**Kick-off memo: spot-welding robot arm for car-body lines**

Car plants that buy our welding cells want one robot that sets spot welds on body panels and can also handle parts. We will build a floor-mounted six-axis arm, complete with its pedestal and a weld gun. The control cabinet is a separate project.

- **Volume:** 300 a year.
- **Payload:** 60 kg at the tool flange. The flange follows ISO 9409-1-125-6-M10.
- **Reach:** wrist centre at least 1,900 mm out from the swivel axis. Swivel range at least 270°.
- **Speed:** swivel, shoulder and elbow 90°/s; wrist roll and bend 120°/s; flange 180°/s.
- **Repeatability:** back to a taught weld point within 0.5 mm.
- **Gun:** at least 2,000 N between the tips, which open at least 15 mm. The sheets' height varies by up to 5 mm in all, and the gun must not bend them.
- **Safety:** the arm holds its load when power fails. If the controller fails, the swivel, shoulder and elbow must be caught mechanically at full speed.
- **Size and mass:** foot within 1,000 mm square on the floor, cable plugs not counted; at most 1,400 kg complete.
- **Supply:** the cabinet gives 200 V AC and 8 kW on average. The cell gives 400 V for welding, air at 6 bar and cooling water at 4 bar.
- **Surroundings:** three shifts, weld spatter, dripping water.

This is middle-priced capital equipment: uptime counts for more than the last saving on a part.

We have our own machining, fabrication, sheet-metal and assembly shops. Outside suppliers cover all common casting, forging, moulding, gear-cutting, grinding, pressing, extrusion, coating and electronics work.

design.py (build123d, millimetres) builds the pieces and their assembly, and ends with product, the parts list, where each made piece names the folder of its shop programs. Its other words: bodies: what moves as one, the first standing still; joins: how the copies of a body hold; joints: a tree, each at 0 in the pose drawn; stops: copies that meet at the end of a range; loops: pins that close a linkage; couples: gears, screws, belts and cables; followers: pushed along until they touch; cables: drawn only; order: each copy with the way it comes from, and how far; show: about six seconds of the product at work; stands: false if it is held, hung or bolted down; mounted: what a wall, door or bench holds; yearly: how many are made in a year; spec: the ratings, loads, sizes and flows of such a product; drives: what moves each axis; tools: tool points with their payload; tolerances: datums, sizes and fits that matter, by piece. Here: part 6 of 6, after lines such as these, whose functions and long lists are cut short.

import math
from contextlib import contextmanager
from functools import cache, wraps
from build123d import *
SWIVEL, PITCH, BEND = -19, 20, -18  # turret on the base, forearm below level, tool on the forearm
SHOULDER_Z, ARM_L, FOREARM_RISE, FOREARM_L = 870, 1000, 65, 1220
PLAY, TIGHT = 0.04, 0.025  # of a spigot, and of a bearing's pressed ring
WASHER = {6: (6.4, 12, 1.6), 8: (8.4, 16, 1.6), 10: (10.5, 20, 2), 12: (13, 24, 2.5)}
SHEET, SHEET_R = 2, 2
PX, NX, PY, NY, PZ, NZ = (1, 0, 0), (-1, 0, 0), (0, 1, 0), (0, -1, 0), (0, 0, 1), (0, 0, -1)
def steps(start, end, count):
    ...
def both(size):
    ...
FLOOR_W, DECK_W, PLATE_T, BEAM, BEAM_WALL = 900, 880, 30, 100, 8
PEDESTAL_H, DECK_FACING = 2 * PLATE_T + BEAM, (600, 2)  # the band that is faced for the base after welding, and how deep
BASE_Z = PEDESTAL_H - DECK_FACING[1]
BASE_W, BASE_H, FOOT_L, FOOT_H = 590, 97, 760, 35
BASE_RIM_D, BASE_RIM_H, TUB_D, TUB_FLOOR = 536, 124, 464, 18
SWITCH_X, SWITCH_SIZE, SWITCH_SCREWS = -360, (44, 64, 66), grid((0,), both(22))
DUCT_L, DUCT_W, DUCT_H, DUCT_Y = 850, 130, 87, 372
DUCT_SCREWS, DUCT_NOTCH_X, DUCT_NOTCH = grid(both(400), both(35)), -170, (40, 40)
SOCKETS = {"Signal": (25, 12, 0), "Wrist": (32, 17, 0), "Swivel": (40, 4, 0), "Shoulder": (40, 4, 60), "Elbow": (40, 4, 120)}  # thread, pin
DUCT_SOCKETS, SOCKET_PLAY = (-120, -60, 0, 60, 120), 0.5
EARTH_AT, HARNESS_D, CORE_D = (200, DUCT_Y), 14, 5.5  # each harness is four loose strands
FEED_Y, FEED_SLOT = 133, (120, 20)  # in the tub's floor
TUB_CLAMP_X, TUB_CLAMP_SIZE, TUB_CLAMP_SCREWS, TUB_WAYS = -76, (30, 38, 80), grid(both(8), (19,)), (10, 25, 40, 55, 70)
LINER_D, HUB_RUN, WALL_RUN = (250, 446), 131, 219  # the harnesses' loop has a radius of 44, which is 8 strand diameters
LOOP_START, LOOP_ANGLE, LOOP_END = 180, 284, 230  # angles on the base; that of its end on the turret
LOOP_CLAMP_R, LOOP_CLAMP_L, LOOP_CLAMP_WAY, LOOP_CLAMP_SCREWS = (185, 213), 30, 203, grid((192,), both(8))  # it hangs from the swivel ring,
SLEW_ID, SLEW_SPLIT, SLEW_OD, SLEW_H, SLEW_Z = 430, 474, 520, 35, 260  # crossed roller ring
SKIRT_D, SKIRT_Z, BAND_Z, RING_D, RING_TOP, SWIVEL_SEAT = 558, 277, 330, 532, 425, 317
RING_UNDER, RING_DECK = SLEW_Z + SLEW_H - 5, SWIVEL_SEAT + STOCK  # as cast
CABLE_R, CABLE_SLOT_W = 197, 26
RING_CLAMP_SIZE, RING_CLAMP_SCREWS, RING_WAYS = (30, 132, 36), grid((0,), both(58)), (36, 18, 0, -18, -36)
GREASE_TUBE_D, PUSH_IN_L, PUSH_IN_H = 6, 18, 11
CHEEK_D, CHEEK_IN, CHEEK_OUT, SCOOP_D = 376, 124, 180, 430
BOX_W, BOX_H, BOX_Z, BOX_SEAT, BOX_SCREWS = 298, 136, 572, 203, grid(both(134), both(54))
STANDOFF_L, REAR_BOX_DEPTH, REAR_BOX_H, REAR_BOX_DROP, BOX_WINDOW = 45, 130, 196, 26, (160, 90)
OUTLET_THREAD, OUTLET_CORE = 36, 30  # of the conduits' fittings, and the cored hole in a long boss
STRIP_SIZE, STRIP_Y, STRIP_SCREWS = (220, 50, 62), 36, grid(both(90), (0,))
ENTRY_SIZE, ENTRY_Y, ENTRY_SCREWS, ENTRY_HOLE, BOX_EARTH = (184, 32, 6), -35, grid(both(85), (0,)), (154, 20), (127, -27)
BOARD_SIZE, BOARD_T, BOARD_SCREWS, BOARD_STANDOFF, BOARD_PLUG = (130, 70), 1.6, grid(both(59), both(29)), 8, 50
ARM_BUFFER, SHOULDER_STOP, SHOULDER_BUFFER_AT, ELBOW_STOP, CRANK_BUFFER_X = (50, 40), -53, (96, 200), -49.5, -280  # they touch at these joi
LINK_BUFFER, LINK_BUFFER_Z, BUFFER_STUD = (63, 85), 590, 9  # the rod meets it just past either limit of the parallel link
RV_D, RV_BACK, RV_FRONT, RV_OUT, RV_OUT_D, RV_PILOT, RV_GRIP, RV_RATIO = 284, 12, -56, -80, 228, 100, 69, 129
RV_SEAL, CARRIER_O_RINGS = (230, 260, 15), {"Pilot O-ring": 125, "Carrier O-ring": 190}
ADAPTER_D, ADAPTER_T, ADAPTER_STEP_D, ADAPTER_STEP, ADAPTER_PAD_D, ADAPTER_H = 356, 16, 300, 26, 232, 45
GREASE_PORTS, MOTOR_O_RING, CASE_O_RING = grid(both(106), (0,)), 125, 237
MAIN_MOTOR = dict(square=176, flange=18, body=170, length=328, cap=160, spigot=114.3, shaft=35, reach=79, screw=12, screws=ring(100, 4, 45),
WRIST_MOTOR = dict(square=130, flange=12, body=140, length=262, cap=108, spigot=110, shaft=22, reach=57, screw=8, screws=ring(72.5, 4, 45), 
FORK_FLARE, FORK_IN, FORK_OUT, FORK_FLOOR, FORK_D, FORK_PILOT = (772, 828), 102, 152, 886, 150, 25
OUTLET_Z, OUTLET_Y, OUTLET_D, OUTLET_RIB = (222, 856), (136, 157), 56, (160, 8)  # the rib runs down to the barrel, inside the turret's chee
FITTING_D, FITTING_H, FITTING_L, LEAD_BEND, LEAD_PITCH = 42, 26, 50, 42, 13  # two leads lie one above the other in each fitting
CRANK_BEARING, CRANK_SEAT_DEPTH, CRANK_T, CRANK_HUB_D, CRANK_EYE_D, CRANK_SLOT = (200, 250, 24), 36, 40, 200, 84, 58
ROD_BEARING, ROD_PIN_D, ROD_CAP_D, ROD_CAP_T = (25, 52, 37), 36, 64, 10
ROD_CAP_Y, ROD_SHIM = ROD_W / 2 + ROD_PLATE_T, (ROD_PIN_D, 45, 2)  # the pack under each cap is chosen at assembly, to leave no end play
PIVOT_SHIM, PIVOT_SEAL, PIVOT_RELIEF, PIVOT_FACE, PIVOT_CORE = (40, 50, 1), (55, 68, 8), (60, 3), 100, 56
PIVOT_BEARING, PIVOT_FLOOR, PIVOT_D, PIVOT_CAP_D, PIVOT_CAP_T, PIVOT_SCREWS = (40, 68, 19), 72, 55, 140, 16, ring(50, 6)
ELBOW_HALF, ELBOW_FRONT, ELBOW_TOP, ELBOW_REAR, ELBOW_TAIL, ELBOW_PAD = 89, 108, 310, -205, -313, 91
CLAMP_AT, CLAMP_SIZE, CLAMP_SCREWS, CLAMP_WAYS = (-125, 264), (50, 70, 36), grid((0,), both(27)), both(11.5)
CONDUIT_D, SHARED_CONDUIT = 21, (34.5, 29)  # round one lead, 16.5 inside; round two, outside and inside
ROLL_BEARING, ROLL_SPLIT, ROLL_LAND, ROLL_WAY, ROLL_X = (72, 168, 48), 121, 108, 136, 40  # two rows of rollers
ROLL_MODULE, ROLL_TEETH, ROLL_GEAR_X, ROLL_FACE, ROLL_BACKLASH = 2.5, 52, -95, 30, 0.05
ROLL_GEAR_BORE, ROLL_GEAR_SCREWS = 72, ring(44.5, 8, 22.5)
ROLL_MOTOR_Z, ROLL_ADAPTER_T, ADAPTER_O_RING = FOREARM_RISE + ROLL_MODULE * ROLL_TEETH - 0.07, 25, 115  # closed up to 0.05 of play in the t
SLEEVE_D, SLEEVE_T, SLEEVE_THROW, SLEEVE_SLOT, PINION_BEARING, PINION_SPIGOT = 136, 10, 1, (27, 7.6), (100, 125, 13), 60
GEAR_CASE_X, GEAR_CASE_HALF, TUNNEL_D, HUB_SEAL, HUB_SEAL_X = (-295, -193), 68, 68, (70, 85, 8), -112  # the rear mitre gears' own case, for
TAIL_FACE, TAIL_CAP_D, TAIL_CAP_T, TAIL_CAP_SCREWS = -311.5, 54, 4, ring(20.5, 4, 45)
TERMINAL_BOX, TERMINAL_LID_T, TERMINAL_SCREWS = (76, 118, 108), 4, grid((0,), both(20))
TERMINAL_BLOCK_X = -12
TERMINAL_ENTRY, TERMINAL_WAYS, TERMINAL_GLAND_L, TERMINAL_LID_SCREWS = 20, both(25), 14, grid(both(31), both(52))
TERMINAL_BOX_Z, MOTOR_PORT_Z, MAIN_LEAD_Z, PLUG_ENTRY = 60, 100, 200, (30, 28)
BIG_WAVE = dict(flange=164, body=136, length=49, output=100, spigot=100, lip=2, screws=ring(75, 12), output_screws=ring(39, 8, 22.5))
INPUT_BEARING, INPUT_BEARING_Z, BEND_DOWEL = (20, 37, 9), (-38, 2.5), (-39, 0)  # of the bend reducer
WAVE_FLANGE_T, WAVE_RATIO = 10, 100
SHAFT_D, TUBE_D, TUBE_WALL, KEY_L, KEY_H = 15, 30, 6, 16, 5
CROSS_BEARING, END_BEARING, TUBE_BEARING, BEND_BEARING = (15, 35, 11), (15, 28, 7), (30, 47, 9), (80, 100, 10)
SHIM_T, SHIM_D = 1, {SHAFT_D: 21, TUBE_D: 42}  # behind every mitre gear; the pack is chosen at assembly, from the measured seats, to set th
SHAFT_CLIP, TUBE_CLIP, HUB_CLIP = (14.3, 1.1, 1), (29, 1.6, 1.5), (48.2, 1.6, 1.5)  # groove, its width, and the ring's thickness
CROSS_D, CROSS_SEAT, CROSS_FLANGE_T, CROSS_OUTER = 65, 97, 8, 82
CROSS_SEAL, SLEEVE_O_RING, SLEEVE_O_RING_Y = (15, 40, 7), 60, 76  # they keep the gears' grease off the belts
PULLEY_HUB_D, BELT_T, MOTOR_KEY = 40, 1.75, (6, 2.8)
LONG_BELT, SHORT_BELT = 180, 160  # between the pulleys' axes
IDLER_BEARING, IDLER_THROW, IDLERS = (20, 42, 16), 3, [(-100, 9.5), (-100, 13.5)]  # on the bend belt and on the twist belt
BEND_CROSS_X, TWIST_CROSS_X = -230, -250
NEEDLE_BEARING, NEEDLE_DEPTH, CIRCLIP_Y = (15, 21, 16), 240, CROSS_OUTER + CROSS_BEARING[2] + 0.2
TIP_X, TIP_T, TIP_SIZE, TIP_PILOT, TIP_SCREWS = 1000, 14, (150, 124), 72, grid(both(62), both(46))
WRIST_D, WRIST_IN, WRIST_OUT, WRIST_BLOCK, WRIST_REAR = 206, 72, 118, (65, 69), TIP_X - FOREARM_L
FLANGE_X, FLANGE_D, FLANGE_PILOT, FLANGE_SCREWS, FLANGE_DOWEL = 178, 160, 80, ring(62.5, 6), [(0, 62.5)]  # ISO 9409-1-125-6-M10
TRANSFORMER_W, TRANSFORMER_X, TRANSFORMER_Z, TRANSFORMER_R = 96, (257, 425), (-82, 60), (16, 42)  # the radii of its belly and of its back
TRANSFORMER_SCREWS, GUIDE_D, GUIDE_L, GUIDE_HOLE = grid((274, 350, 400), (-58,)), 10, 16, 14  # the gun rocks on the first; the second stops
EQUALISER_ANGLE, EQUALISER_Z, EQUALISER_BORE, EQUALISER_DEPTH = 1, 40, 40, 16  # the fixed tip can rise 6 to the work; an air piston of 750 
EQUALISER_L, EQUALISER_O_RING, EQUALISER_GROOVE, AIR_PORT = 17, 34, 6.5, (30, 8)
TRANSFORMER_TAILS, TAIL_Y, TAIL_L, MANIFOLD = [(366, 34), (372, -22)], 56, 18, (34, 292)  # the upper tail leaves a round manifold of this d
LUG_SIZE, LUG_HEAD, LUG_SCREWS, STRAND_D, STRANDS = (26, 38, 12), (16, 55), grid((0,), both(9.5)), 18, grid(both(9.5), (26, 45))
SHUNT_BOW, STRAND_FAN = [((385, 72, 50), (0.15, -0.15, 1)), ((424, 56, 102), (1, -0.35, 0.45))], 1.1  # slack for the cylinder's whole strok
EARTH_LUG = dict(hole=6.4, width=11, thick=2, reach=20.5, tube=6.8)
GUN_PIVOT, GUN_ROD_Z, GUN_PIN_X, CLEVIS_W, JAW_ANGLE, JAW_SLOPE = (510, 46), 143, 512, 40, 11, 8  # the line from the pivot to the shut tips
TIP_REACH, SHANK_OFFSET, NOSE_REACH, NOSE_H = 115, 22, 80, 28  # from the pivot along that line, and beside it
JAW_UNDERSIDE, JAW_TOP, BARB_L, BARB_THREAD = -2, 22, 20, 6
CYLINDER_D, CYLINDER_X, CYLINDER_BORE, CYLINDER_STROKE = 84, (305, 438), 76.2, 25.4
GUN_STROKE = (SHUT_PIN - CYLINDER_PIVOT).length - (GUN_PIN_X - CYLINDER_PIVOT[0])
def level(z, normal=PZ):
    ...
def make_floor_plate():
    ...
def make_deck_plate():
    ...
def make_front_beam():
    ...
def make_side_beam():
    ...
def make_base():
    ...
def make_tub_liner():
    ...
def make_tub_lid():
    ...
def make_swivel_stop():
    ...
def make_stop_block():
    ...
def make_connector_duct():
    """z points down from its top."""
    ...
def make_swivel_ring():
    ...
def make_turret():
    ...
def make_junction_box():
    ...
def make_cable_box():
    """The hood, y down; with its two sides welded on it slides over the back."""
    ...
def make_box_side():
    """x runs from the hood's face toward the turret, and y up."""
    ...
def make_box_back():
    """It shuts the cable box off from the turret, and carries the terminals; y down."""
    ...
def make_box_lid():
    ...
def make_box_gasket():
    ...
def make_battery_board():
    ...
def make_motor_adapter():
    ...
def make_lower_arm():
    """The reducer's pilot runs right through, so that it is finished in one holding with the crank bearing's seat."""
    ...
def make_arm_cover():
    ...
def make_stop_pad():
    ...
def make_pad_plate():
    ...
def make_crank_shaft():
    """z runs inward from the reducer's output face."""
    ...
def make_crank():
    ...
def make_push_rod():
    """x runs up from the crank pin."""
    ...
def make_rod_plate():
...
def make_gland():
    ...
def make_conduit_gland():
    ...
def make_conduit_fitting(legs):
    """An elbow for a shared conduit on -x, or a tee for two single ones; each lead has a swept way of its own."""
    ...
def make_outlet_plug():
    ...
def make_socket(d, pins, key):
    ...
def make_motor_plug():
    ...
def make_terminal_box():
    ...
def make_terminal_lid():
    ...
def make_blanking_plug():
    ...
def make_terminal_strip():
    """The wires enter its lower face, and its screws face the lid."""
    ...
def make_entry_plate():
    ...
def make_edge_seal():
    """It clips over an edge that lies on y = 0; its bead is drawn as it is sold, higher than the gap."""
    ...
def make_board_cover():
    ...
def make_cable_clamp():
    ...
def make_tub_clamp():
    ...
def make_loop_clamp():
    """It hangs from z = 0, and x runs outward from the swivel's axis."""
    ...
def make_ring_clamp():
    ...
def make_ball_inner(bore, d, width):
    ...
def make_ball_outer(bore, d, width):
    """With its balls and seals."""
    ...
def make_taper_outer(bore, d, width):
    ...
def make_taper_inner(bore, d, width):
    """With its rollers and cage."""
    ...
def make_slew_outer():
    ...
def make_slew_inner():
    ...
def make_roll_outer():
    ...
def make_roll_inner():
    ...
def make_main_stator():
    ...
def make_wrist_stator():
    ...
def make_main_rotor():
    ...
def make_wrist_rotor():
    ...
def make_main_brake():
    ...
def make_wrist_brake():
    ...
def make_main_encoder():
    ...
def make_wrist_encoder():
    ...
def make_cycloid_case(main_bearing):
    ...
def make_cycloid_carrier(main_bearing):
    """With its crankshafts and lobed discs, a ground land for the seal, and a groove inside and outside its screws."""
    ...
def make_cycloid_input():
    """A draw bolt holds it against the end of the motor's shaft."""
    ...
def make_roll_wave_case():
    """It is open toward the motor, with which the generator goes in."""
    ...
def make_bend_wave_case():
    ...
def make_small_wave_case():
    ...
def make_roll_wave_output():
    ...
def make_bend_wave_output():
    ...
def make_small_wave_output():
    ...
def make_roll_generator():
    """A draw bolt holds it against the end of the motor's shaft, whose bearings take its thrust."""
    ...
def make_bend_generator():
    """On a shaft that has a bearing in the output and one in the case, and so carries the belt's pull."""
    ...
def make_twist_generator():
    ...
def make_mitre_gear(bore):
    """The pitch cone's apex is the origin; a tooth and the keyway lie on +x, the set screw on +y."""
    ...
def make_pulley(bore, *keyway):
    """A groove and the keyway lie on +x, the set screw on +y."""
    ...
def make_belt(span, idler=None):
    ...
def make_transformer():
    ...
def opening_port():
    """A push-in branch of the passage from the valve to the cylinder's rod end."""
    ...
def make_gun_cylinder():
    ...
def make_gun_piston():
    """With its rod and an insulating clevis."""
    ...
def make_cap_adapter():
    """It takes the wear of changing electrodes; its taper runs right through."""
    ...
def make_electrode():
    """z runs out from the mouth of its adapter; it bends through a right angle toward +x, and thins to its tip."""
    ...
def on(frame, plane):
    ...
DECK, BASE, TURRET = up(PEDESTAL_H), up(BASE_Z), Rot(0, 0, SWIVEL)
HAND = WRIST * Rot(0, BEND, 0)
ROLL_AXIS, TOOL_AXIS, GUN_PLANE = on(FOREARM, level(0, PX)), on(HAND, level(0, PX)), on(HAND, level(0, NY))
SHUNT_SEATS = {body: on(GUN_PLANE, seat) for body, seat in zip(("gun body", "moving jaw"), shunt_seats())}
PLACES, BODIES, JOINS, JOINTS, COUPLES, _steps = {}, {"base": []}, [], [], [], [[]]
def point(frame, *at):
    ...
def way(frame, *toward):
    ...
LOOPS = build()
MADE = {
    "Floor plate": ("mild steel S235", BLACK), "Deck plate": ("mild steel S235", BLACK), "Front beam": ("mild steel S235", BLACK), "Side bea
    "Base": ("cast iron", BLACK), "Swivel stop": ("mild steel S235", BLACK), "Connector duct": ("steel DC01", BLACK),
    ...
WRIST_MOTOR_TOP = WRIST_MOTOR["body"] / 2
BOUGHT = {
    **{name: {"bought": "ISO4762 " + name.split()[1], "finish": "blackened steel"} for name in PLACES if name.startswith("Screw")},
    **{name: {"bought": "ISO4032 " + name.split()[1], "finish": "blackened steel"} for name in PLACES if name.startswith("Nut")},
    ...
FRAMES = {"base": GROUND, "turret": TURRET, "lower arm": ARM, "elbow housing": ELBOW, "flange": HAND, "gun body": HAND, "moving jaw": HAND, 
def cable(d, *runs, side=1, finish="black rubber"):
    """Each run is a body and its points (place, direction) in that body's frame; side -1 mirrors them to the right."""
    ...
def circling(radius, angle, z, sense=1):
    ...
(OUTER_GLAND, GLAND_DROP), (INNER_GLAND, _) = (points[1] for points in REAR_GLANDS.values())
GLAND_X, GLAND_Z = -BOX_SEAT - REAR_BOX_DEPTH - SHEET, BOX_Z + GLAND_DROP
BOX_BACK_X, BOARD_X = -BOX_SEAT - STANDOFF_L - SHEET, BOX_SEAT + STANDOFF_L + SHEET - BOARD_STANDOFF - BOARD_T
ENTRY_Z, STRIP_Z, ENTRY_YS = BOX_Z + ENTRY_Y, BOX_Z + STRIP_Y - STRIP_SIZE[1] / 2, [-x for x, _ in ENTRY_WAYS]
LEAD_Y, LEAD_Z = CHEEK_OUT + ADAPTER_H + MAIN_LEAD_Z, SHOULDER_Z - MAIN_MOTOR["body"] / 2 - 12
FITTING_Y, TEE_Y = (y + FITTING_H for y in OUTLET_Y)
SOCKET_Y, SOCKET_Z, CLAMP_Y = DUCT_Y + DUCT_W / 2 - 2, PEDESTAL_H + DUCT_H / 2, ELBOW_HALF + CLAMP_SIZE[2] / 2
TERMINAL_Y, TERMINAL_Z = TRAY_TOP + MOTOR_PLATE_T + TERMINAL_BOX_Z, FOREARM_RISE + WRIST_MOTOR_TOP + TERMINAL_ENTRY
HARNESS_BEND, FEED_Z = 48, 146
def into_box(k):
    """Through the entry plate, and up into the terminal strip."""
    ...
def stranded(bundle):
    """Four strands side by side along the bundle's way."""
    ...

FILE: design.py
def harness(k):
    """From its socket under the deck, up to the tub's clamp, round the rolling loop to the loop clamp, and up by the ring's clamp to the cable box."""
    x, y, z, r = DUCT_SOCKETS[k], RING_WAYS[k], BASE_Z + TUB_FLOOR + SHEET + TUB_WAYS[k], HARNESS_BEND
    mouth, under, dive = TUB_CLAMP_X + TUB_CLAMP_SIZE[0] / 2, PLATE_T + 25, SOCKET_Y - 14 - r
    rise, tail, loop = mouth + z - FEED_Z, mouth - TUB_CLAMP_SIZE[0], Rot(0, 0, LOOP_ANGLE) * Pos((HUB_RUN + WALL_RUN) / 2, 0, 0)
    feed = (((x, SOCKET_Y, SOCKET_Z), NY), ((x, dive + r, SOCKET_Z), NY), ((x, dive, SOCKET_Z - r), NZ), ((x, dive, under + r), NZ), ((x, dive - r, under), NY),
            ((rise, FEED_Y + r, under), NY), ((rise, FEED_Y, under + r), PZ), ((rise, FEED_Y, FEED_Z), PZ))
    clamped = ((mouth, FEED_Y, z), NX), ((tail, FEED_Y, z), NX), ((-HUB_RUN, FEED_Y - HUB_RUN - tail, z), NY)
    turning = [(point(loop, *at), way(loop, *toward)) for at, toward in (circling((WALL_RUN - HUB_RUN) / 2, angle, z, -1) for angle in (135, 90, 45))]
    drawn = [(point(Rot(0, 0, LOOP_END), LOOP_CLAMP_WAY, along, z), way(Rot(0, 0, LOOP_END), *NY)) for along in both(-LOOP_CLAMP_L / 2)]
    top = RING_DECK + RING_CLAMP_SIZE[2]
    return stranded(cable(HARNESS_D, ("base", *feed, *clamped, *(circling(HUB_RUN, angle, z) for angle in steps(LOOP_START, LOOP_ANGLE, 4)), *turning),
                          ("turret", *(circling(WALL_RUN, angle, z, -1) for angle in steps(LOOP_ANGLE - SWIVEL, LOOP_END, 3)[:-1]), *drawn, circling(LOOP_CLAMP_WAY, 207, z, -1),
                           ((-CABLE_R, y, SLEW_Z + SLEW_H - 8), PZ), ((-CABLE_R, y, top), PZ), ((-222 + r, ENTRY_YS[k + 1], ENTRY_Z - r), PZ), *into_box(k + 1))))


def board_lead(side):
    return cable(8, ("turret", ((BOARD_X, BOARD_PLUG, BOX_Z), NX), ((185, BOARD_PLUG, BOX_Z), NX), circling(150, 90, BOX_Z - 15), *into_box(0)), side=side)


def through_gland(y):
    return ((GLAND_X + 8, y, GLAND_Z), NX), ((GLAND_X - 35, y, GLAND_Z), NX)


def grease_tube(k, *bends):
    elbow, fitting = (TURRET.inverse() * PLACES[f"Grease {kind}"][k] for kind in ("elbow", "fitting"))
    return cable(GREASE_TUBE_D, ("turret", *((point(elbow, PUSH_IN_L - x, 0, PUSH_IN_H), way(elbow, *PX)) for x in (10, 0)), *bends,
                                 *((point(fitting, 0, 0, PUSH_IN_L - z), way(fitting, *NZ)) for z in (0, 10))), finish="white plastic")


def through_clamp(way_up):
    return [((CLAMP_AT[0] + x, CLAMP_Y, CLAMP_AT[1] + CLAMP_WAYS[way_up]), NX) for x in (CLAMP_SIZE[0] / 2, -CLAMP_SIZE[0] / 2)]


def into_terminal_box(cross_x, offset):
    down = (cross_x / 2 - 130, (CLAMP_Y + TERMINAL_Y + offset) / 2, 210 + offset / 3), (-0.75, 1, -0.9)
    return down, *(((cross_x - LONG_BELT + x, TERMINAL_Y + offset, TERMINAL_Z), NX) for x in (TERMINAL_BOX[0] / 2 + TERMINAL_GLAND_L, TERMINAL_BLOCK_X))


def front_loop(cross_x, *arc):
    return "elbow housing", *arc, *through_clamp(1), *into_terminal_box(cross_x, TERMINAL_WAYS[1])


SHOULDER_LOOP = ((-540, 25, 505), (-1, 0, 0.45)), ((-635, 30, 645), (0, 0.1, 1)), ((-525, 85, 795), (1, 0.4, 0.5)), ((-260, 150, 930), (0.9, 0.1, 1))
INTO_ARM = ((-FITTING_L - 25, FITTING_Y, OUTLET_Z[0]), PX), ((-LEAD_BEND, FITTING_Y, OUTLET_Z[0]), PX)
UP_THE_ARM = (((0, FITTING_Y - LEAD_BEND, OUTLET_Z[0]), NY), ((0, 95, OUTLET_Z[0]), NY), ((0, 35, OUTLET_Z[0] + 60), PZ), ((0, 35, OUTLET_Z[1] - 60), PZ),
              ((0, 95, OUTLET_Z[1]), PY), ((0, TEE_Y - LEAD_BEND, OUTLET_Z[1]), PY))
TWIST_LOOP = front_loop(TWIST_CROSS_X, ((190, 230, -25), (0.6, 0.5, 1)), ((110, 210, 195), (-1, -0.6, 0.55)))
BEND_LOOP = front_loop(BEND_CROSS_X, ((195, 140, -42), (0.7, -0.5, 1)), ((194, 112, 128), (-0.7, 0.05, 1)), ((72, 128, 222), (-1, 0.15, 0.45)))
ENCODER_LOOP = ("elbow housing", ((-80, 228, -70), (0.15, 0.5, 1)), ((-22, 250, 50), (0.45, -0.15, 1)), ((5, 195, 165), (-0.2, -0.7, 1)),
                *through_clamp(0), *into_terminal_box(BEND_CROSS_X, TERMINAL_WAYS[0]))
ROLL_LOOP = ("elbow housing", ((-140, 190, -60), (-0.5, 0, 0.8)), ((-190, 200, 60), (-0.05, 0, 1)), ((-190, 195, 205), (-0.25, -0.2, 1)), ((-285, 120, 298), (-1, -0.85, 0.25)),
             *(((ELBOW_REAR - SLEEVE_T - WAVE_FLANGE_T - ROLL_ADAPTER_T - MOTOR_PORT_Z, y, ROLL_MOTOR_Z + WRIST_MOTOR_TOP + PLUG_ENTRY[1]), NY) for y in (PLUG_ENTRY[0], 11)))
TO_MOTOR = *(((GLAND_X + 62, OUTER_GLAND, z), NZ) for z in (STRIP_Z, GLAND_Z + 54)), *through_gland(OUTER_GLAND), ((-440, 135, 545), (0, 0.5, 1)), ((-360, 175, 640), (1, 0.25, 0.45))


def arm_conduit(side):
    return cable(SHARED_CONDUIT[0], ("turret", ((GLAND_X - 14, INNER_GLAND, GLAND_Z), NX), through_gland(INNER_GLAND)[1], *SHOULDER_LOOP), ("lower arm", *INTO_ARM), side=side)


def beside(spots, across, offset):
    """The same way, moved aside in the plane to which across is square."""
    return [(tuple(Vector(at) + Vector(across).cross(Vector(toward)).normalized() * offset), toward) for at, toward in spots]


def to_conduit(offset):
    """Down from the terminal strip, and round two bends to the conduit's gland."""
    heading, z = Vector(NX).rotate(Axis.Z, 50), GLAND_Z + offset
    turn = Vector(BOX_BACK_X - 20.5 - offset * 1.04, 79, z)
    level_at = turn + heading * LEAD_BEND
    return (((turn.X, turn.Y, STRIP_Z), NZ), ((turn.X, turn.Y, z + LEAD_BEND), NZ), (tuple(level_at), tuple(heading)),
            ((level_at.X + heading.Y * LEAD_BEND, INNER_GLAND, z), NX))


def wrist_lead(d, side, leg, loop):
    """A lead from the terminal strip to a wrist motor, and the conduit round its last loop; leg is the side of the tee that it leaves."""
    offset = -leg * side * LEAD_PITCH / 2
    tee = [((leg * x, TEE_Y, OUTLET_Z[1] + offset), (leg, 0, 0)) for x in (LEAD_BEND, FITTING_L)]
    shared = beside((through_gland(INNER_GLAND)[1], *SHOULDER_LOOP), PY, offset)
    lead = cable(d, ("turret", *to_conduit(offset), *shared), ("lower arm", *beside(INTO_ARM, PY, offset), *beside(UP_THE_ARM, PX, offset), *tee), loop, side=side)
    return [lead, cable(CONDUIT_D, ("lower arm", *tee), loop[:-1], side=side)]


def over_barb(k, sense):
    """A hose, pushed over a jaw's barb; sense 1 leaves it, -1 arrives."""
    port = on(level(0, NY).location, water_ports()[k])
    return [(point(port, 0, 0, z), way(port, 0, 0, sense)) for z in (5, BARB_L)[::sense]]


def over_tail(k, sense):
    x, z = TRANSFORMER_TAILS[k]
    return [((x + along, -TAIL_Y, z), (sense, 0, 0)) for along in (7, TAIL_L)[::sense]]


def in_lug(seat, lug, sense):
    return [(point(seat, lug["reach"] - along, 0, lug["tube"] / 2), way(seat, sense, 0, 0)) for along in (3, 0)[::sense]]


def earth_wire(k, body, *bends):
    return cable(5, (body, *in_lug(FRAMES[body].inverse() * PLACES["Earth terminal"][k], EARTH_LUG, 1), *bends), finish="#7fae1f plastic")


def shunt_strand(y, z):
    def end(body, sense):
        seat = HAND.inverse() * SHUNT_SEATS[body]
        return body, (point(seat, LUG_SIZE[0] / 2 + LUG_HEAD[0], sense * y, z), way(seat, sense, 0, 0))
    bow = [((at[0], at[1] + (z - STRANDS[0][1]) * STRAND_FAN, at[2]), toward) for at, toward in beside(SHUNT_BOW, PY, y)]
    return cable(STRAND_D, (*end("gun body", 1), *bow), end("moving jaw", -1))


def equaliser_tube():
    """From the cylinder's opening port, down and back over the transformer's left edge."""
    elbow, port = HAND.inverse() * PLACES["Air elbow"][0], HAND.inverse() * on(HAND, opening_port())
    return cable(GREASE_TUBE_D, ("gun cylinder", *((point(port, 0, 0, z), way(port)) for z in (-5, 0))), ("gun body", ((344, 34, 72), (0.2, 1, -0.45)), ((320, 88, 46), (-1, 0.5, -0.6))),
                 ("flange", *((point(elbow, PUSH_IN_L - x, 0, PUSH_IN_H), way(elbow, *NX)) for x in (0, 10))))


INTO_SOCKET = [((DUCT_SOCKETS[-1] + 9, SOCKET_Y - y, SOCKET_Z), PY) for y in (21, 0)]
CABLES = [
    *(strand for k in range(len(SOCKETS)) for strand in harness(k)), board_lead(1), board_lead(-1),
    cable(15, ("turret", ((-95, 0, SWIVEL_SEAT + ADAPTER_H + MAIN_LEAD_Z), NX), ((-110, 0, SWIVEL_SEAT + ADAPTER_H + MAIN_LEAD_Z), NX), *into_box(6))),
    cable(6, ("base", ((SWITCH_X, SWITCH_SIZE[1] / 2, 262), PY), ((-318, 130, 204), PY), ((-315, 262, 204), PY), ((-260, 301, 185), PX), ((DUCT_NOTCH_X - 30, 301, 185), PX),
              ((DUCT_NOTCH_X, 331, 185), PY), ((DUCT_SOCKETS[0] - 5, SOCKET_Y - 18, SOCKET_Z), PY), ((DUCT_SOCKETS[0] - 5, SOCKET_Y, SOCKET_Z), PY))),
    earth_wire(0, "base", *INTO_SOCKET),
    earth_wire(1, "base", ((EARTH_AT[0] - 37, SOCKET_Y - 21, SOCKET_Z), NY), ((DUCT_SOCKETS[-1] + 26, SOCKET_Y - 38, SOCKET_Z), NX), *INTO_SOCKET),
    earth_wire(2, "turret", ((BOX_BACK_X - 6, -BOX_EARTH[0], STRIP_Z + 8), PZ), ((BOX_BACK_X - 8, -STRIP_SIZE[0] / 2, BOX_Z + STRIP_Y), PY)),
    grease_tube(0), grease_tube(1, circling(145, 235, 375), circling(150, 290, 375), ((165, -45, 368), (1, 0.25, 0))),
    cable(18, ("turret", *TO_MOTOR, ((-240, 205, 664), (1, 0.35, 0)), ((-105, 235, 680), (1, 0.1, 0.25)), ((0, LEAD_Y - 95, LEAD_Z - 12), (0.2, 1, 0.3)), ((0, LEAD_Y - 10, LEAD_Z), PY)), side=-1),
    cable(18, ("turret", *TO_MOTOR, ((-130, 260, 690), (1, 0.6, 0)), ((-25, 375, 690), (0.55, 1, 0.25)), ((0, LEAD_Y, LEAD_Z - 12), PZ), ((0, LEAD_Y, LEAD_Z + 4), PZ))),
    arm_conduit(1), *wrist_lead(11, 1, 1, BEND_LOOP), *wrist_lead(8, 1, -1, ENCODER_LOOP),
    arm_conduit(-1), *wrist_lead(13, -1, 1, TWIST_LOOP), *wrist_lead(13, -1, -1, ROLL_LOOP),
    # The gun's shunt, its three water hoses in series, the lead of its valve, and the equaliser's air
    *(shunt_strand(y, z) for y, z in STRANDS),
    cable(10, ("gun body", *over_tail(1, 1), ((450, -55, -2), (1, 0.1, 0.1)), ((514, -26, -22), (0.6, 0.6, -1)), ((539, -8, -49), (1, 0.35, 0)), *over_barb(0, -1))),
    cable(10, ("gun body", *over_barb(1, 1), ((512, 66, 12), NX), ((482, 70, 42), PZ)), ("moving jaw", ((514, 66, 72), PX), *over_barb(3, -1))),
    cable(10, ("moving jaw", *over_barb(2, 1), ((534, -66, 70), NX)), ("gun body", ((440, -58, 50), (-1, 0, -0.35)), *over_tail(0, -1))),
    cable(6, ("gun cylinder", ((374, 0, GUN_ROD_Z - CYLINDER_D / 2), (-0.5, 1, -1))), ("gun body", ((374, 0, TRANSFORMER_Z[1]), (1, -1, -1)))),
    equaliser_tube(),
]

if __name__ == "__main__":
    assembly = Compound(children=[
        *[place * make_floor_plate() for place in PLACES["Floor plate"]],  # Floor plate
        *[place * make_front_beam() for place in PLACES["Front beam"]],  # Front beam
        *[place * make_side_beam() for place in PLACES["Side beam"]],  # Side beam
        *[place * make_deck_plate() for place in PLACES["Deck plate"]],  # Deck plate
        *[place * make_base() for place in PLACES["Base"]],  # Base
        *[place * make_eye_bolt() for place in PLACES["Eye bolt"]],  # Eye bolt
        *[place * make_tub_liner() for place in PLACES["Tub liner"]],  # Tub liner
        *[place * make_loop_clamp() for place in PLACES["Loop clamp"]],  # Loop clamp
        *[place * make_tub_lid() for place in PLACES["Tub lid"]],  # Tub lid
        *[place * make_tub_clamp() for place in PLACES["Tub clamp"]],  # Tub clamp
        *[place * make_lug(**EARTH_LUG) for place in PLACES["Earth terminal"]],  # Earth terminal
        *[place * make_ring(*WASHER[6]) for place in PLACES["Washer M6"]],  # Washer M6
        *[place * make_standoff(DUCT_H - SHEET) for place in PLACES["Standoff 85"]],  # Standoff 85
        *[place * make_connector_duct() for place in PLACES["Connector duct"]],  # Connector duct
        *[place * make_socket(*SOCKETS["Signal"]) for place in PLACES["Signal socket"]],  # Signal socket
        *[place * make_nut(25, 30, 4) for place in PLACES["Lock nut M25"]],  # Lock nut M25
        *[place * make_socket(*SOCKETS["Wrist"]) for place in PLACES["Wrist socket"]],  # Wrist socket
        *[place * make_nut(32, 36, 4) for place in PLACES["Lock nut M32"]],  # Lock nut M32
        *[place * make_socket(*SOCKETS["Swivel"]) for place in PLACES["Swivel socket"]],  # Swivel socket
        *[place * make_nut(40, 46, 4) for place in PLACES["Lock nut M40"]],  # Lock nut M40
        *[place * make_socket(*SOCKETS["Shoulder"]) for place in PLACES["Shoulder socket"]],  # Shoulder socket
        *[place * make_socket(*SOCKETS["Elbow"]) for place in PLACES["Elbow socket"]],  # Elbow socket
        *[place * make_nut(6, 10, 5.2) for place in PLACES["Nut M6"]],  # Nut M6
        *[place * make_slew_outer() for place in PLACES["Slewing bearing outer ring"]],  # Slewing bearing outer ring
        *[place * make_slew_inner() for place in PLACES["Slewing bearing inner ring"]],  # Slewing bearing inner ring
        *[place * make_swivel_ring() for place in PLACES["Swivel ring"]],  # Swivel ring
        *[place * make_cycloid_case(main_bearing=False) for place in PLACES["Swivel reducer case"]],  # Swivel reducer case
        *[place * make_cycloid_carrier(main_bearing=False) for place in PLACES["Swivel reducer carrier"]],  # Swivel reducer carrier
        *[place * make_cycloid_input() for place in PLACES["Swivel reducer input"]],  # Swivel reducer input
        *[place * make_shaft_seal(*RV_SEAL) for place in PLACES["Reducer seal"]],  # Reducer seal
        *[place * make_o_ring(CARRIER_O_RINGS["Pilot O-ring"]) for place in PLACES["Pilot O-ring"]],  # Pilot O-ring
        *[place * make_o_ring(CARRIER_O_RINGS["Carrier O-ring"]) for place in PLACES["Carrier O-ring"]],  # Carrier O-ring
        *[place * make_o_ring(CASE_O_RING) for place in PLACES["Case O-ring"]],  # Case O-ring
        *[place * make_motor_adapter() for place in PLACES["Motor adapter"]],  # Motor adapter
        *[place * make_push_in(elbow=True) for place in PLACES["Grease elbow"]],  # Grease elbow
        *[place * make_push_in(elbow=False) for place in PLACES["Grease fitting"]],  # Grease fitting
        *[place * make_grease_nipple() for place in PLACES["Grease nipple"]],  # Grease nipple
        *[place * make_o_ring(MOTOR_O_RING) for place in PLACES["Motor O-ring"]],  # Motor O-ring
        *[place * make_main_stator() for place in PLACES["Main motor stator"]],  # Main motor stator
        *[place * make_main_rotor() for place in PLACES["Main motor rotor"]],  # Main motor rotor
        *[place * make_main_brake() for place in PLACES["Main motor brake"]],  # Main motor brake
        *[place * make_main_encoder() for place in PLACES["Main motor encoder"]],  # Main motor encoder
        *[place * make_ring_clamp() for place in PLACES["Ring clamp"]],  # Ring clamp
        *[place * make_swivel_stop() for place in PLACES["Swivel stop"]],  # Swivel stop
        *[place * make_stop_block() for place in PLACES["Stop block"]],  # Stop block
        *[place * make_standoff(STANDOFF_L) for place in PLACES["Standoff 45"]],  # Standoff 45
        *[place * make_proximity_switch() for place in PLACES["Swivel switch"]],  # Swivel switch
        *[place * make_dowel(10, 24) for place in PLACES["Dowel"]],  # Dowel
        *[place * make_turret() for place in PLACES["Turret"]],  # Turret
        *[place * make_junction_box() for place in PLACES["Junction box"]],  # Junction box
        *[place * make_ring(3, 4.2, BOARD_STANDOFF) for place in PLACES["Clinch standoff"]],  # Clinch standoff
        *[place * make_battery_board() for place in PLACES["Battery board"]],  # Battery board
        *[place * make_board_cover() for place in PLACES["Board cover"]],  # Board cover
        *[place * make_box_back() for place in PLACES["Box back"]],  # Box back
        *[place * make_clinch_nut() for place in PLACES["Clinch nut"]],  # Clinch nut
        *[place * make_edge_seal() for place in PLACES["Edge seal"]],  # Edge seal
        *[place * make_terminal_strip() for place in PLACES["Terminal strip"]],  # Terminal strip
        *[place * make_entry_plate() for place in PLACES["Entry plate"]],  # Entry plate
        *[place * make_cable_box() for place in PLACES["Cable box"]],  # Cable box
        *[place * make_box_side() for place in PLACES["Box side"]],  # Box side
        *[place * make_gland() for place in PLACES["Cable gland"]],  # Cable gland
        *[place * make_conduit_gland() for place in PLACES["Conduit gland"]],  # Conduit gland
        *[place * make_nut(OUTLET_THREAD, 41, 4) for place in PLACES["Lock nut M36"]],  # Lock nut M36
        *[place * make_box_gasket() for place in PLACES["Box gasket"]],  # Box gasket
        *[place * make_box_lid() for place in PLACES["Box lid"]],  # Box lid
        *[place * make_lower_arm() for place in PLACES["Lower arm"]],  # Lower arm
        *[place * make_crank() for place in PLACES["Crank"]],  # Crank
        *[place * make_buffer(*ARM_BUFFER) for place in PLACES["Arm buffer"]],  # Arm buffer
        *[place * make_buffer(*LINK_BUFFER) for place in PLACES["Link buffer"]],  # Link buffer
        *[place * make_crank_shaft() for place in PLACES["Crank shaft"]],  # Crank shaft
        *[place * make_ball_outer(*CRANK_BEARING) for place in PLACES["Crank bearing outer ring"]],  # Crank bearing outer ring
        *[place * make_ball_inner(*CRANK_BEARING) for place in PLACES["Crank bearing inner ring"]],  # Crank bearing inner ring
        *[place * make_cycloid_case(main_bearing=True) for place in PLACES["Main reducer case"]],  # Main reducer case
        *[place * make_cycloid_carrier(main_bearing=True) for place in PLACES["Main reducer carrier"]],  # Main reducer carrier
        *[place * make_cycloid_input() for place in PLACES["Main reducer input"]],  # Main reducer input
        *[place * make_conduit_fitting(legs=1) for place in PLACES["Conduit elbow"]],  # Conduit elbow
        *[place * make_conduit_fitting(legs=2) for place in PLACES["Conduit tee"]],  # Conduit tee
        *[place * make_outlet_plug() for place in PLACES["Outlet plug"]],  # Outlet plug
        *[place * make_arm_cover() for place in PLACES["Arm cover"]],  # Arm cover
        *[place * make_pad_plate() for place in PLACES["Pad plate"]],  # Pad plate
        *[place * make_stop_pad() for place in PLACES["Stop pad"]],  # Stop pad
        *[place * make_elbow_housing() for place in PLACES["Elbow housing"]],  # Elbow housing
        *[place * make_taper_outer(*PIVOT_BEARING) for place in PLACES["Pivot bearing outer ring"]],  # Pivot bearing outer ring
        *[place * make_taper_inner(*PIVOT_BEARING) for place in PLACES["Pivot bearing inner ring"]],  # Pivot bearing inner ring
        *[place * make_shaft_seal(*PIVOT_SEAL) for place in PLACES["Pivot seal"]],  # Pivot seal
        *[place * make_elbow_trunnion() for place in PLACES["Elbow trunnion"]],  # Elbow trunnion
        *[place * make_ring(*PIVOT_SHIM) for place in PLACES["Pivot shim"]],  # Pivot shim
        *[place * make_nipple_extension() for place in PLACES["Nipple extension"]],  # Nipple extension
        *[place * make_pivot_cap() for place in PLACES["Pivot cap"]],  # Pivot cap
        *[place * make_roll_sleeve() for place in PLACES["Roll sleeve"]],  # Roll sleeve
        *[place * make_roll_wave_case() for place in PLACES["Wrist reducer case"]],  # Wrist reducer case
        *[place * make_roll_wave_output() for place in PLACES["Wrist reducer output"]],  # Wrist reducer output
        *[place * make_roll_generator() for place in PLACES["Roll wave generator"]],  # Roll wave generator
        *[place * make_roll_pinion() for place in PLACES["Roll pinion"]],  # Roll pinion
        *[place * make_ball_outer(*PINION_BEARING) for place in PLACES["Pinion bearing outer ring"]],  # Pinion bearing outer ring
        *[place * make_ball_inner(*PINION_BEARING) for place in PLACES["Pinion bearing inner ring"]],  # Pinion bearing inner ring
        *[place * make_roll_motor_adapter() for place in PLACES["Roll motor adapter"]],  # Roll motor adapter
        *[place * make_wrist_stator() for place in PLACES["Wrist motor stator"]],  # Wrist motor stator
        *[place * make_wrist_rotor() for place in PLACES["Wrist motor rotor"]],  # Wrist motor rotor
        *[place * make_wrist_brake() for place in PLACES["Wrist motor brake"]],  # Wrist motor brake
        *[place * make_wrist_encoder() for place in PLACES["Wrist motor encoder"]],  # Wrist motor encoder
        *[place * make_motor_plug() for place in PLACES["Motor plug"]],  # Motor plug
        *[place * make_bend_tube() for place in PLACES["Bend tube"]],  # Bend tube
        *[place * make_ring(SHAFT_D + PLAY / 2, *NEEDLE_BEARING[1:]) for place in PLACES["Needle bearing"]],  # Needle bearing
        *[place * make_roll_hub() for place in PLACES["Roll hub"]],  # Roll hub
        *[place * make_ball_outer(*TUBE_BEARING) for place in PLACES["Tube bearing outer ring"]],  # Tube bearing outer ring
        *[place * make_ball_inner(*TUBE_BEARING) for place in PLACES["Tube bearing inner ring"]],  # Tube bearing inner ring
        *[place * make_roll_gear() for place in PLACES["Roll gear"]],  # Roll gear
        *[place * make_key(TUBE_D) for place in PLACES["Low key"]],  # Low key
        *[place * make_mitre_gear(TUBE_D) for place in PLACES["Mitre gear 30"]],  # Mitre gear 30
        *[place * make_set_screw(5, 8) for place in PLACES["Set screw"]],  # Set screw
        *[place * make_twist_shaft() for place in PLACES["Twist shaft"]],  # Twist shaft
        *[place * make_key(SHAFT_D) for place in PLACES["Key"]],  # Key
        *[place * make_mitre_gear(SHAFT_D) for place in PLACES["Mitre gear 15"]],  # Mitre gear 15
        *[place * make_ball_outer(*END_BEARING) for place in PLACES["Bearing 6902 outer ring"]],  # Bearing 6902 outer ring
        *[place * make_ball_inner(*END_BEARING) for place in PLACES["Bearing 6902 inner ring"]],  # Bearing 6902 inner ring
        *[place * make_tail_cap() for place in PLACES["Tail cap"]],  # Tail cap
        *[place * make_shaft_circlip() for place in PLACES["Shaft circlip"]],  # Shaft circlip

        *[place * make_snap_ring(TUBE_CLIP[0], TUBE_CLIP[0] + 4, TUBE_CLIP[2]) for place in PLACES["Tube snap ring"]],  # Tube snap ring
        *[place * make_snap_ring(HUB_CLIP[0] - 4.6, HUB_CLIP[0], HUB_CLIP[2]) for place in PLACES["Hub snap ring"]],  # Hub snap ring
        *[place * make_ring(SHAFT_D, SHIM_D[SHAFT_D], SHIM_T) for place in PLACES["Shim 15"]],  # Shim 15
        *[place * make_ring(TUBE_D, SHIM_D[TUBE_D], SHIM_T) for place in PLACES["Shim 30"]],  # Shim 30
        *[place * make_shaft_seal(*HUB_SEAL) for place in PLACES["Hub seal"]],  # Hub seal
        *[place * make_shaft_seal(*CROSS_SEAL) for place in PLACES["Cross seal"]],  # Cross seal
        *[place * make_o_ring(SLEEVE_O_RING) for place in PLACES["Sleeve O-ring"]],  # Sleeve O-ring
        *[place * make_o_ring(ADAPTER_O_RING) for place in PLACES["Adapter O-ring"]],  # Adapter O-ring
        *[place * make_roll_outer() for place in PLACES["Roll bearing outer ring"]],  # Roll bearing outer ring
        *[place * make_roll_inner() for place in PLACES["Roll bearing inner ring"]],  # Roll bearing inner ring
        *[place * make_roll_flange() for place in PLACES["Roll flange"]],  # Roll flange
        *[place * make_forearm() for place in PLACES["Forearm"]],  # Forearm
        *[place * make_wrist_housing() for place in PLACES["Wrist housing"]],  # Wrist housing
        *[place * make_ball_outer(*ROD_BEARING) for place in PLACES["Rod bearing outer ring"]],  # Rod bearing outer ring
        *[place * make_ball_inner(*ROD_BEARING) for place in PLACES["Rod bearing inner ring"]],  # Rod bearing inner ring
        *[place * make_push_rod() for place in PLACES["Push rod"]],  # Push rod
        *[place * make_rod_plate() for place in PLACES["Rod plate"]],  # Rod plate
        *[place * make_nut(16, 24, 14.8) for place in PLACES["Nut M16"]],  # Nut M16
        *[place * make_rod_trunnion() for place in PLACES["Rod trunnion"]],  # Rod trunnion
        *[place * make_ring(*ROD_SHIM) for place in PLACES["Rod shim"]],  # Rod shim
        *[place * make_nut(12, 18, 10.8) for place in PLACES["Nut M12"]],  # Nut M12
        *[place * make_bend_housing() for place in PLACES["Bend housing"]],  # Bend housing
        *[place * make_set_screw(10, 8) for place in PLACES["Grease plug"]],  # Grease plug
        *[place * make_filler_plug() for place in PLACES["Filler plug"]],  # Filler plug
        *[place * make_ball_outer(*INPUT_BEARING) for place in PLACES["Input bearing outer ring"]],  # Input bearing outer ring
        *[place * make_ball_inner(*INPUT_BEARING) for place in PLACES["Input bearing inner ring"]],  # Input bearing inner ring
        *[place * make_bend_wave_case() for place in PLACES["Bend reducer case"]],  # Bend reducer case
        *[place * make_bend_wave_output() for place in PLACES["Bend reducer output"]],  # Bend reducer output
        *[place * make_bend_generator() for place in PLACES["Bend wave generator"]],  # Bend wave generator
        *[place * make_dowel(8, 16) for place in PLACES["Bend dowel"]],  # Bend dowel
        *[place * make_pulley(SHAFT_D) for place in PLACES["Pulley 15"]],  # Pulley 15
        *[place * make_ring(*WASHER[8]) for place in PLACES["Washer M8"]],  # Washer M8
        *[place * make_cross_shaft() for place in PLACES["Cross shaft"]],  # Cross shaft
        *[place * make_ball_outer(*CROSS_BEARING) for place in PLACES["Bearing 6202 outer ring"]],  # Bearing 6202 outer ring
        *[place * make_ball_inner(*CROSS_BEARING) for place in PLACES["Bearing 6202 inner ring"]],  # Bearing 6202 inner ring
        *[place * make_bend_trunnion() for place in PLACES["Bend trunnion"]],  # Bend trunnion
        *[place * make_circlip() for place in PLACES["Circlip"]],  # Circlip
        *[place * make_ring(85, 108, 4.8) for place in PLACES["Bend seal"]],  # Bend seal
        *[place * make_ball_outer(*BEND_BEARING) for place in PLACES["Bend bearing outer ring"]],  # Bend bearing outer ring
        *[place * make_ball_inner(*BEND_BEARING) for place in PLACES["Bend bearing inner ring"]],  # Bend bearing inner ring
        *[place * make_cross_sleeve() for place in PLACES["Cross sleeve"]],  # Cross sleeve
        *[place * make_belt(LONG_BELT, IDLERS[0]) for place in PLACES["Bend belt"]],  # Bend belt
        *[place * make_idler_post() for place in PLACES["Idler post"]],  # Idler post
        *[place * make_ball_outer(*IDLER_BEARING) for place in PLACES["Idler bearing outer ring"]],  # Idler bearing outer ring
        *[place * make_ball_inner(*IDLER_BEARING) for place in PLACES["Idler bearing inner ring"]],  # Idler bearing inner ring
        *[place * make_belt(SHORT_BELT, IDLERS[1]) for place in PLACES["Twist belt"]],  # Twist belt
        *[place * make_wrist_cover() for place in PLACES["Wrist cover"]],  # Wrist cover
        *[place * make_small_wave_case() for place in PLACES["Flange reducer case"]],  # Flange reducer case
        *[place * make_small_wave_output() for place in PLACES["Flange reducer output"]],  # Flange reducer output
        *[place * make_twist_generator() for place in PLACES["Flange wave generator"]],  # Flange wave generator
        *[place * make_tool_flange() for place in PLACES["Tool flange"]],  # Tool flange
        *[place * make_belt_case() for place in PLACES["Belt case"]],  # Belt case
        *[place * make_motor_plate() for place in PLACES["Motor plate"]],  # Motor plate
        *[place * make_pulley(WRIST_MOTOR["shaft"], *MOTOR_KEY) for place in PLACES["Pulley 22"]],  # Pulley 22
        *[place * make_belt(LONG_BELT) for place in PLACES["Motor belt"]],  # Motor belt
        *[place * make_belt_lid() for place in PLACES["Belt lid"]],  # Belt lid
        *[place * make_terminal_box() for place in PLACES["Terminal box"]],  # Terminal box
        *[place * make_terminal_lid() for place in PLACES["Terminal lid"]],  # Terminal lid
        *[place * make_blanking_plug() for place in PLACES["Blanking plug"]],  # Blanking plug
        *[place * make_elbow_lid() for place in PLACES["Elbow lid"]],  # Elbow lid
        *[place * make_cable_clamp() for place in PLACES["Cable clamp"]],  # Cable clamp
        *[place * make_tool_plate() for place in PLACES["Tool plate"]],  # Tool plate
        *[place * make_insulator() for place in PLACES["Insulator"]],  # Insulator
        *[place * make_bracket_back() for place in PLACES["Bracket back"]],  # Bracket back
        *[place * make_bracket_side() for place in PLACES["Bracket side"]],  # Bracket side
        *[place * make_flanged_bush() for place in PLACES["Guide bush"]],  # Guide bush
        *[place * make_bracket_bush() for place in PLACES["Bracket bush"]],  # Bracket bush
        *[place * make_ring(*WASHER[10]) for place in PLACES["Washer M10"]],  # Washer M10
        *[place * make_equaliser_piston() for place in PLACES["Equaliser piston"]],  # Equaliser piston
        *[place * make_o_ring(EQUALISER_O_RING) for place in PLACES["Piston O-ring"]],  # Piston O-ring
        *[place * make_push_in(elbow=True) for place in PLACES["Air elbow"]],  # Air elbow
        *[place * make_transformer() for place in PLACES["Weld transformer"]],  # Weld transformer
        *[place * make_ring(7, 11.2, 7) for place in PLACES["Hose clip"]],  # Hose clip
        *[place * make_fixed_jaw() for place in PLACES["Fixed jaw"]],  # Fixed jaw
        *[place * make_dowel(10, 50) for place in PLACES["Jaw dowel"]],  # Jaw dowel
        *[place * make_water_tube() for place in PLACES["Water tube"]],  # Water tube
        *[place * make_cap_adapter() for place in PLACES["Cap adapter"]],  # Cap adapter
        *[place * make_electrode() for place in PLACES["Electrode"]],  # Electrode
        *[place * make_hose_barb() for place in PLACES["Hose barb"]],  # Hose barb
        *[place * make_moving_jaw() for place in PLACES["Moving jaw"]],  # Moving jaw
        *[place * make_jaw_bush() for place in PLACES["Jaw bush"]],  # Jaw bush
        *[place * make_gun_cylinder() for place in PLACES["Gun cylinder"]],  # Gun cylinder
        *[place * make_gun_piston() for place in PLACES["Gun piston"]],  # Gun piston
        *[place * make_shoulder_screw(10, CLEVIS_W, 8, 13, 16, 7) for place in PLACES["Clevis screw"]],  # Clevis screw
        *[place * make_nut(8, 13, 6.8) for place in PLACES["Nut M8"]],  # Nut M8
        *[place * make_gun_cheek() for place in PLACES["Gun cheek"]],  # Gun cheek
        *[place * make_far_gun_cheek() for place in PLACES["Far gun cheek"]],  # Far gun cheek
        *[place * make_shoulder_screw(16, 50, 12, 18, 24, 10) for place in PLACES["Jaw screw"]],  # Jaw screw
        *[place * make_ring(*WASHER[12]) for place in PLACES["Washer M12"]],  # Washer M12
        *[place * make_shunt_lug() for place in PLACES["Shunt lug"]],  # Shunt lug
        *[place * make_shoulder_screw(GUIDE_D, GUIDE_L, 8, 13, 16, 7) for place in PLACES["Guide screw"]],  # Guide screw
        *[place * make_screw(3, 6) for place in PLACES["Screw M3x6"]],  # Screw M3x6
        *[place * make_screw(5, 10) for place in PLACES["Screw M5x10"]],  # Screw M5x10
        *[place * make_screw(5, 12) for place in PLACES["Screw M5x12"]],  # Screw M5x12
        *[place * make_screw(5, 16) for place in PLACES["Screw M5x16"]],  # Screw M5x16
        *[place * make_screw(6, 8) for place in PLACES["Screw M6x8"]],  # Screw M6x8
        *[place * make_screw(6, 10) for place in PLACES["Screw M6x10"]],  # Screw M6x10
        *[place * make_screw(6, 12) for place in PLACES["Screw M6x12"]],  # Screw M6x12
        *[place * make_screw(6, 16) for place in PLACES["Screw M6x16"]],  # Screw M6x16
        *[place * make_screw(6, 20) for place in PLACES["Screw M6x20"]],  # Screw M6x20
        *[place * make_screw(6, 25) for place in PLACES["Screw M6x25"]],  # Screw M6x25
        *[place * make_screw(6, 40) for place in PLACES["Screw M6x40"]],  # Screw M6x40
        *[place * make_screw(6, 45) for place in PLACES["Screw M6x45"]],  # Screw M6x45
        *[place * make_screw(6, 50) for place in PLACES["Screw M6x50"]],  # Screw M6x50
        *[place * make_screw(6, 90) for place in PLACES["Screw M6x90"]],  # Screw M6x90
        *[place * make_screw(8, 10) for place in PLACES["Screw M8x10"]],  # Screw M8x10
        *[place * make_screw(8, 16) for place in PLACES["Screw M8x16"]],  # Screw M8x16
        *[place * make_screw(8, 20) for place in PLACES["Screw M8x20"]],  # Screw M8x20
        *[place * make_screw(8, 25) for place in PLACES["Screw M8x25"]],  # Screw M8x25
        *[place * make_screw(8, 45) for place in PLACES["Screw M8x45"]],  # Screw M8x45
        *[place * make_screw(8, 65) for place in PLACES["Screw M8x65"]],  # Screw M8x65
        *[place * make_screw(10, 25) for place in PLACES["Screw M10x25"]],  # Screw M10x25
        *[place * make_screw(10, 30) for place in PLACES["Screw M10x30"]],  # Screw M10x30
        *[place * make_screw(10, 35) for place in PLACES["Screw M10x35"]],  # Screw M10x35
        *[place * make_screw(10, 40) for place in PLACES["Screw M10x40"]],  # Screw M10x40
        *[place * make_screw(10, 60) for place in PLACES["Screw M10x60"]],  # Screw M10x60
        *[place * make_screw(10, 80) for place in PLACES["Screw M10x80"]],  # Screw M10x80
        *[place * make_screw(12, 10) for place in PLACES["Screw M12x10"]],  # Screw M12x10
        *[place * make_screw(12, 35) for place in PLACES["Screw M12x35"]],  # Screw M12x35
        *[place * make_screw(12, 40) for place in PLACES["Screw M12x40"]],  # Screw M12x40
        *[place * make_screw(12, 130) for place in PLACES["Screw M12x130"]],  # Screw M12x130
        *[place * make_screw(16, 90) for place in PLACES["Screw M16x90"]],  # Screw M16x90
        *[place * make_screw(16, 100) for place in PLACES["Screw M16x100"]],  # Screw M16x100
        *[place * make_screw(16, 110) for place in PLACES["Screw M16x110"]],  # Screw M16x110
        *[place * make_screw(16, 180) for place in PLACES["Screw M16x180"]],  # Screw M16x180
        *[place * make_screw(20, 60) for place in PLACES["Screw M20x60"]],  # Screw M20x60
        *[place * make_screw(20, 80) for place in PLACES["Screw M20x80"]],  # Screw M20x80
    ])


def close_fit(at, size="H7", **more):
    return {"at": list(at), "size": size, "ra": 1.6, **more}


def water_way(*ports):
    start, end = (point(on(GUN_PLANE, port), 0, 0, -BARB_THREAD - 1) for port in ports)
    return {"of": "water", "bar": 4, "in": start, "out": end, "bore": 2.5}  # in the tube, and round it


RV_SEAT, HUB_Y, FORK_Y = (RV_D + PLAY) / 2, CHEEK_OUT + RV_OUT, (FORK_IN + FORK_OUT) / 2
ARM_PILOT, FORK_BORES = (RV_PILOT / 2, HUB_Y - 4, 0), [(PIVOT_D / 2, y, ARM_L) for y in both(FORK_Y)]
ROLL_SEAT, PIVOT_SEATS = (ROLL_X + 10, 0, FOREARM_RISE + (ROLL_BEARING[1] + PLAY) / 2), [((PIVOT_BEARING[1] - TIGHT) / 2, y, 0) for y in both(PIVOT_FLOOR + 8)]
DATUMS = {"Lower arm": [(RV_OUT_D / 2 - 4, HUB_Y, 0), ARM_PILOT, FORK_BORES[1]], "Elbow housing": [(ROLL_X, 0, FOREARM_RISE + ROLL_WAY / 2 + 3), ROLL_SEAT, PIVOT_SEATS[0]]}
TOLERANCES = {piece: {"general": "ISO 2768-mK", **({"datums": DATUMS[piece]} if piece in DATUMS else {}), "features": features} for piece, features in {
    "Deck plate": [{"at": [BASE_W / 2, 0, PLATE_T - DECK_FACING[1]], "place": 0.1}],
    "Base": [close_fit(((SLEW_OD + PLAY) / 2, 0, BASE_RIM_H - 10))],
    "Swivel ring": [close_fit(((SLEW_ID - PLAY) / 2, 0, SLEW_Z + SLEW_H - 2), "h7"), close_fit((RV_SEAT, 0, SWIVEL_SEAT - 10), position=0.05)],
    "Turret": [close_fit((0, y, SHOULDER_Z + RV_SEAT), position=0.06) for y in both(CHEEK_OUT - 20)],
    "Motor adapter": [close_fit((RV_SEAT, 0, RV_BACK / 2), position=0.04), close_fit(((MAIN_MOTOR["spigot"] + PLAY) / 2, 0, ADAPTER_H - 10), position=0.04)],
    "Lower arm": [close_fit(ARM_PILOT), close_fit(((CRANK_BEARING[1] + PLAY) / 2, 12 - HUB_Y, 0), position=0.05),
                  close_fit(FORK_BORES[1]), close_fit(FORK_BORES[0], position=0.15)],  # it tilts the pivot's taper rollers by 1.6 minutes at most
    "Elbow housing": [close_fit(ROLL_SEAT), close_fit((ELBOW_REAR + 10, SLEEVE_THROW, ROLL_MOTOR_Z + SLEEVE_D / 2), position=0.08),
                      close_fit(PIVOT_SEATS[0], "JS7"), close_fit(PIVOT_SEATS[1], "JS7", position=0.06),
                      close_fit((HUB_SEAL_X - 4, HUB_SEAL[1] / 2, FOREARM_RISE), "H8", position=0.08), close_fit((TAIL_FACE + 10, (END_BEARING[1] + PLAY / 2) / 2, FOREARM_RISE), position=0.08),
                      *(close_fit((x, y, FOREARM_RISE + CROSS_D / 2), position=0.08) for x, y in zip((TWIST_CROSS_X, BEND_CROSS_X), both(SLEEVE_O_RING_Y)))],
    "Roll hub": [close_fit((d / 2, 0, (start + end) / 2), "js6", position=0.02) for d, start, end in hub_rounds()[1:]],
    "Roll gear": [close_fit((ROLL_GEAR_BORE / 2, 0, ROLL_FACE / 2), "H6")],
    "Wrist housing": [*(close_fit(((BIG_WAVE["body"] + PLAY) / 2, y, 0), position=0.06) for y in both(CROSS_SEAT - 10)), close_fit((WRIST_REAR + 4, 0, TIP_PILOT / 2), position=0.06),
                      *(close_fit((-belt, y, CROSS_D / 2), position=0.06) for belt, y in zip((LONG_BELT, SHORT_BELT), both(SLEEVE_O_RING_Y)))],
}.items()}
MAIN_DRIVE = {"rated": 2900, "peak": 7000, "speed": 90, "brake": True}  # 28 N m through 129 to 1, at 80 %
product = {
    "name": "Six-axis spot-welding robot arm",
    "yearly": 300,
    "pieces": {name: {"folder": name.lower().replace(" ", "_"), "material": material, "finish": finish} for name, (material, finish) in MADE.items()} | BOUGHT,
    "bodies": BODIES,
    "joins": JOINS,  # every screw also has thread lock, every barb, plug and reducer screw thread sealant, and the elbow's and wrist's covers a liquid gasket
    "joints": JOINTS,
    "stops": [{"joint": "gun", "at": GUN_STROKE, "between": ["Electrode-1", "Electrode-2"]},
              {"joint": "equaliser", "at": 0, "between": ["Guide screw-3", "Bracket side-1"]},
              {"joint": "equaliser", "at": EQUALISER_ANGLE, "between": ["Guide screw-2", "Bracket side-1"]}],
    "followers": [{"joint": "equaliser piston", "between": ["Equaliser piston-1", "Weld transformer-1"], "toward": 1}],
    "loops": LOOPS,
    "couples": COUPLES,
    "drives": [
        {"joint": "swivel", "by": ["Main motor stator-1", "Main motor rotor-1"], **MAIN_DRIVE},
        {"joint": "shoulder", "by": ["Main motor stator-2", "Main motor rotor-2"], **MAIN_DRIVE},
        {"joint": "elbow", "by": ["Main motor stator-3", "Main motor rotor-3"], **MAIN_DRIVE},
        {"joint": "roll", "by": ["Wrist motor stator-1", "Wrist motor rotor-1"], "rated": 265, "peak": 568, "speed": 120, "brake": True},
        {"joint": "bend", "by": ["Wrist motor stator-3", "Wrist motor rotor-3"], "rated": 265, "peak": 568, "speed": 120, "brake": True, "with": "roll"},
        {"joint": "twist", "by": ["Wrist motor stator-2", "Wrist motor rotor-2"], "rated": 137, "peak": 333, "speed": 180, "brake": True, "with": "bend"},  # and with roll
        {"joint": "gun", "by": ["Gun cylinder-1", "Gun piston-1"], "rated": 2700, "peak": 2700, "speed": 150},
    ],
    "tools": [{"on": "Tool flange-1", "at": point(HAND, FLANGE_X, 0, 0), "payload_kg": 60}],
    "cables": CABLES,
    "order": _steps[0],
    "show": [
        {"move": {"swivel": -35, "shoulder": 22, "elbow": 8, "bend": 45}, "seconds": 0.9},
        {"move": {"gun": GUN_STROKE, "equaliser": EQUALISER_ANGLE / 2}, "seconds": 0.3},
        {"move": {"gun": 0, "equaliser": 0}, "seconds": 0.3},
        {"move": {"swivel": 40, "shoulder": -10, "elbow": -25, "roll": 90}, "seconds": 1.4},
        {"move": {"shoulder": 12, "elbow": -12, "twist": -90}, "seconds": 0.8},
        {"move": {"gun": GUN_STROKE, "equaliser": EQUALISER_ANGLE / 2}, "seconds": 0.3},
        {"move": {"gun": 0, "equaliser": 0}, "seconds": 0.3},
        {"move": {"shoulder": -5, "elbow": -20, "twist": 0}, "seconds": 0.8},
        {"move": {"swivel": 0, "roll": 0}, "seconds": 1.2},
        {"move": {"shoulder": 0, "elbow": 0, "bend": 0}, "seconds": 0.6},
    ],
    "stands": False,  # it is anchored to the floor, and works behind the cell's fence
    "mounted": ["Floor plate-1"],
    "tolerances": TOLERANCES,
    "spec": {
        "grams": 1215000,  # an estimate of 780 kg for the robot, with 400 for the pedestal and 35 for the gun
        "volts": 200,
        "watts": 8000,
        "flows": [water_way(*water_ports()[:2]), water_way(*water_ports()[2:])],
        "work": [{"drive": "gun", "by": "fluid", "out": "jaw", "travel": JAW_ANGLE, "newtons": 2000 * TIP_REACH, "rated": 2700}],
    },
}
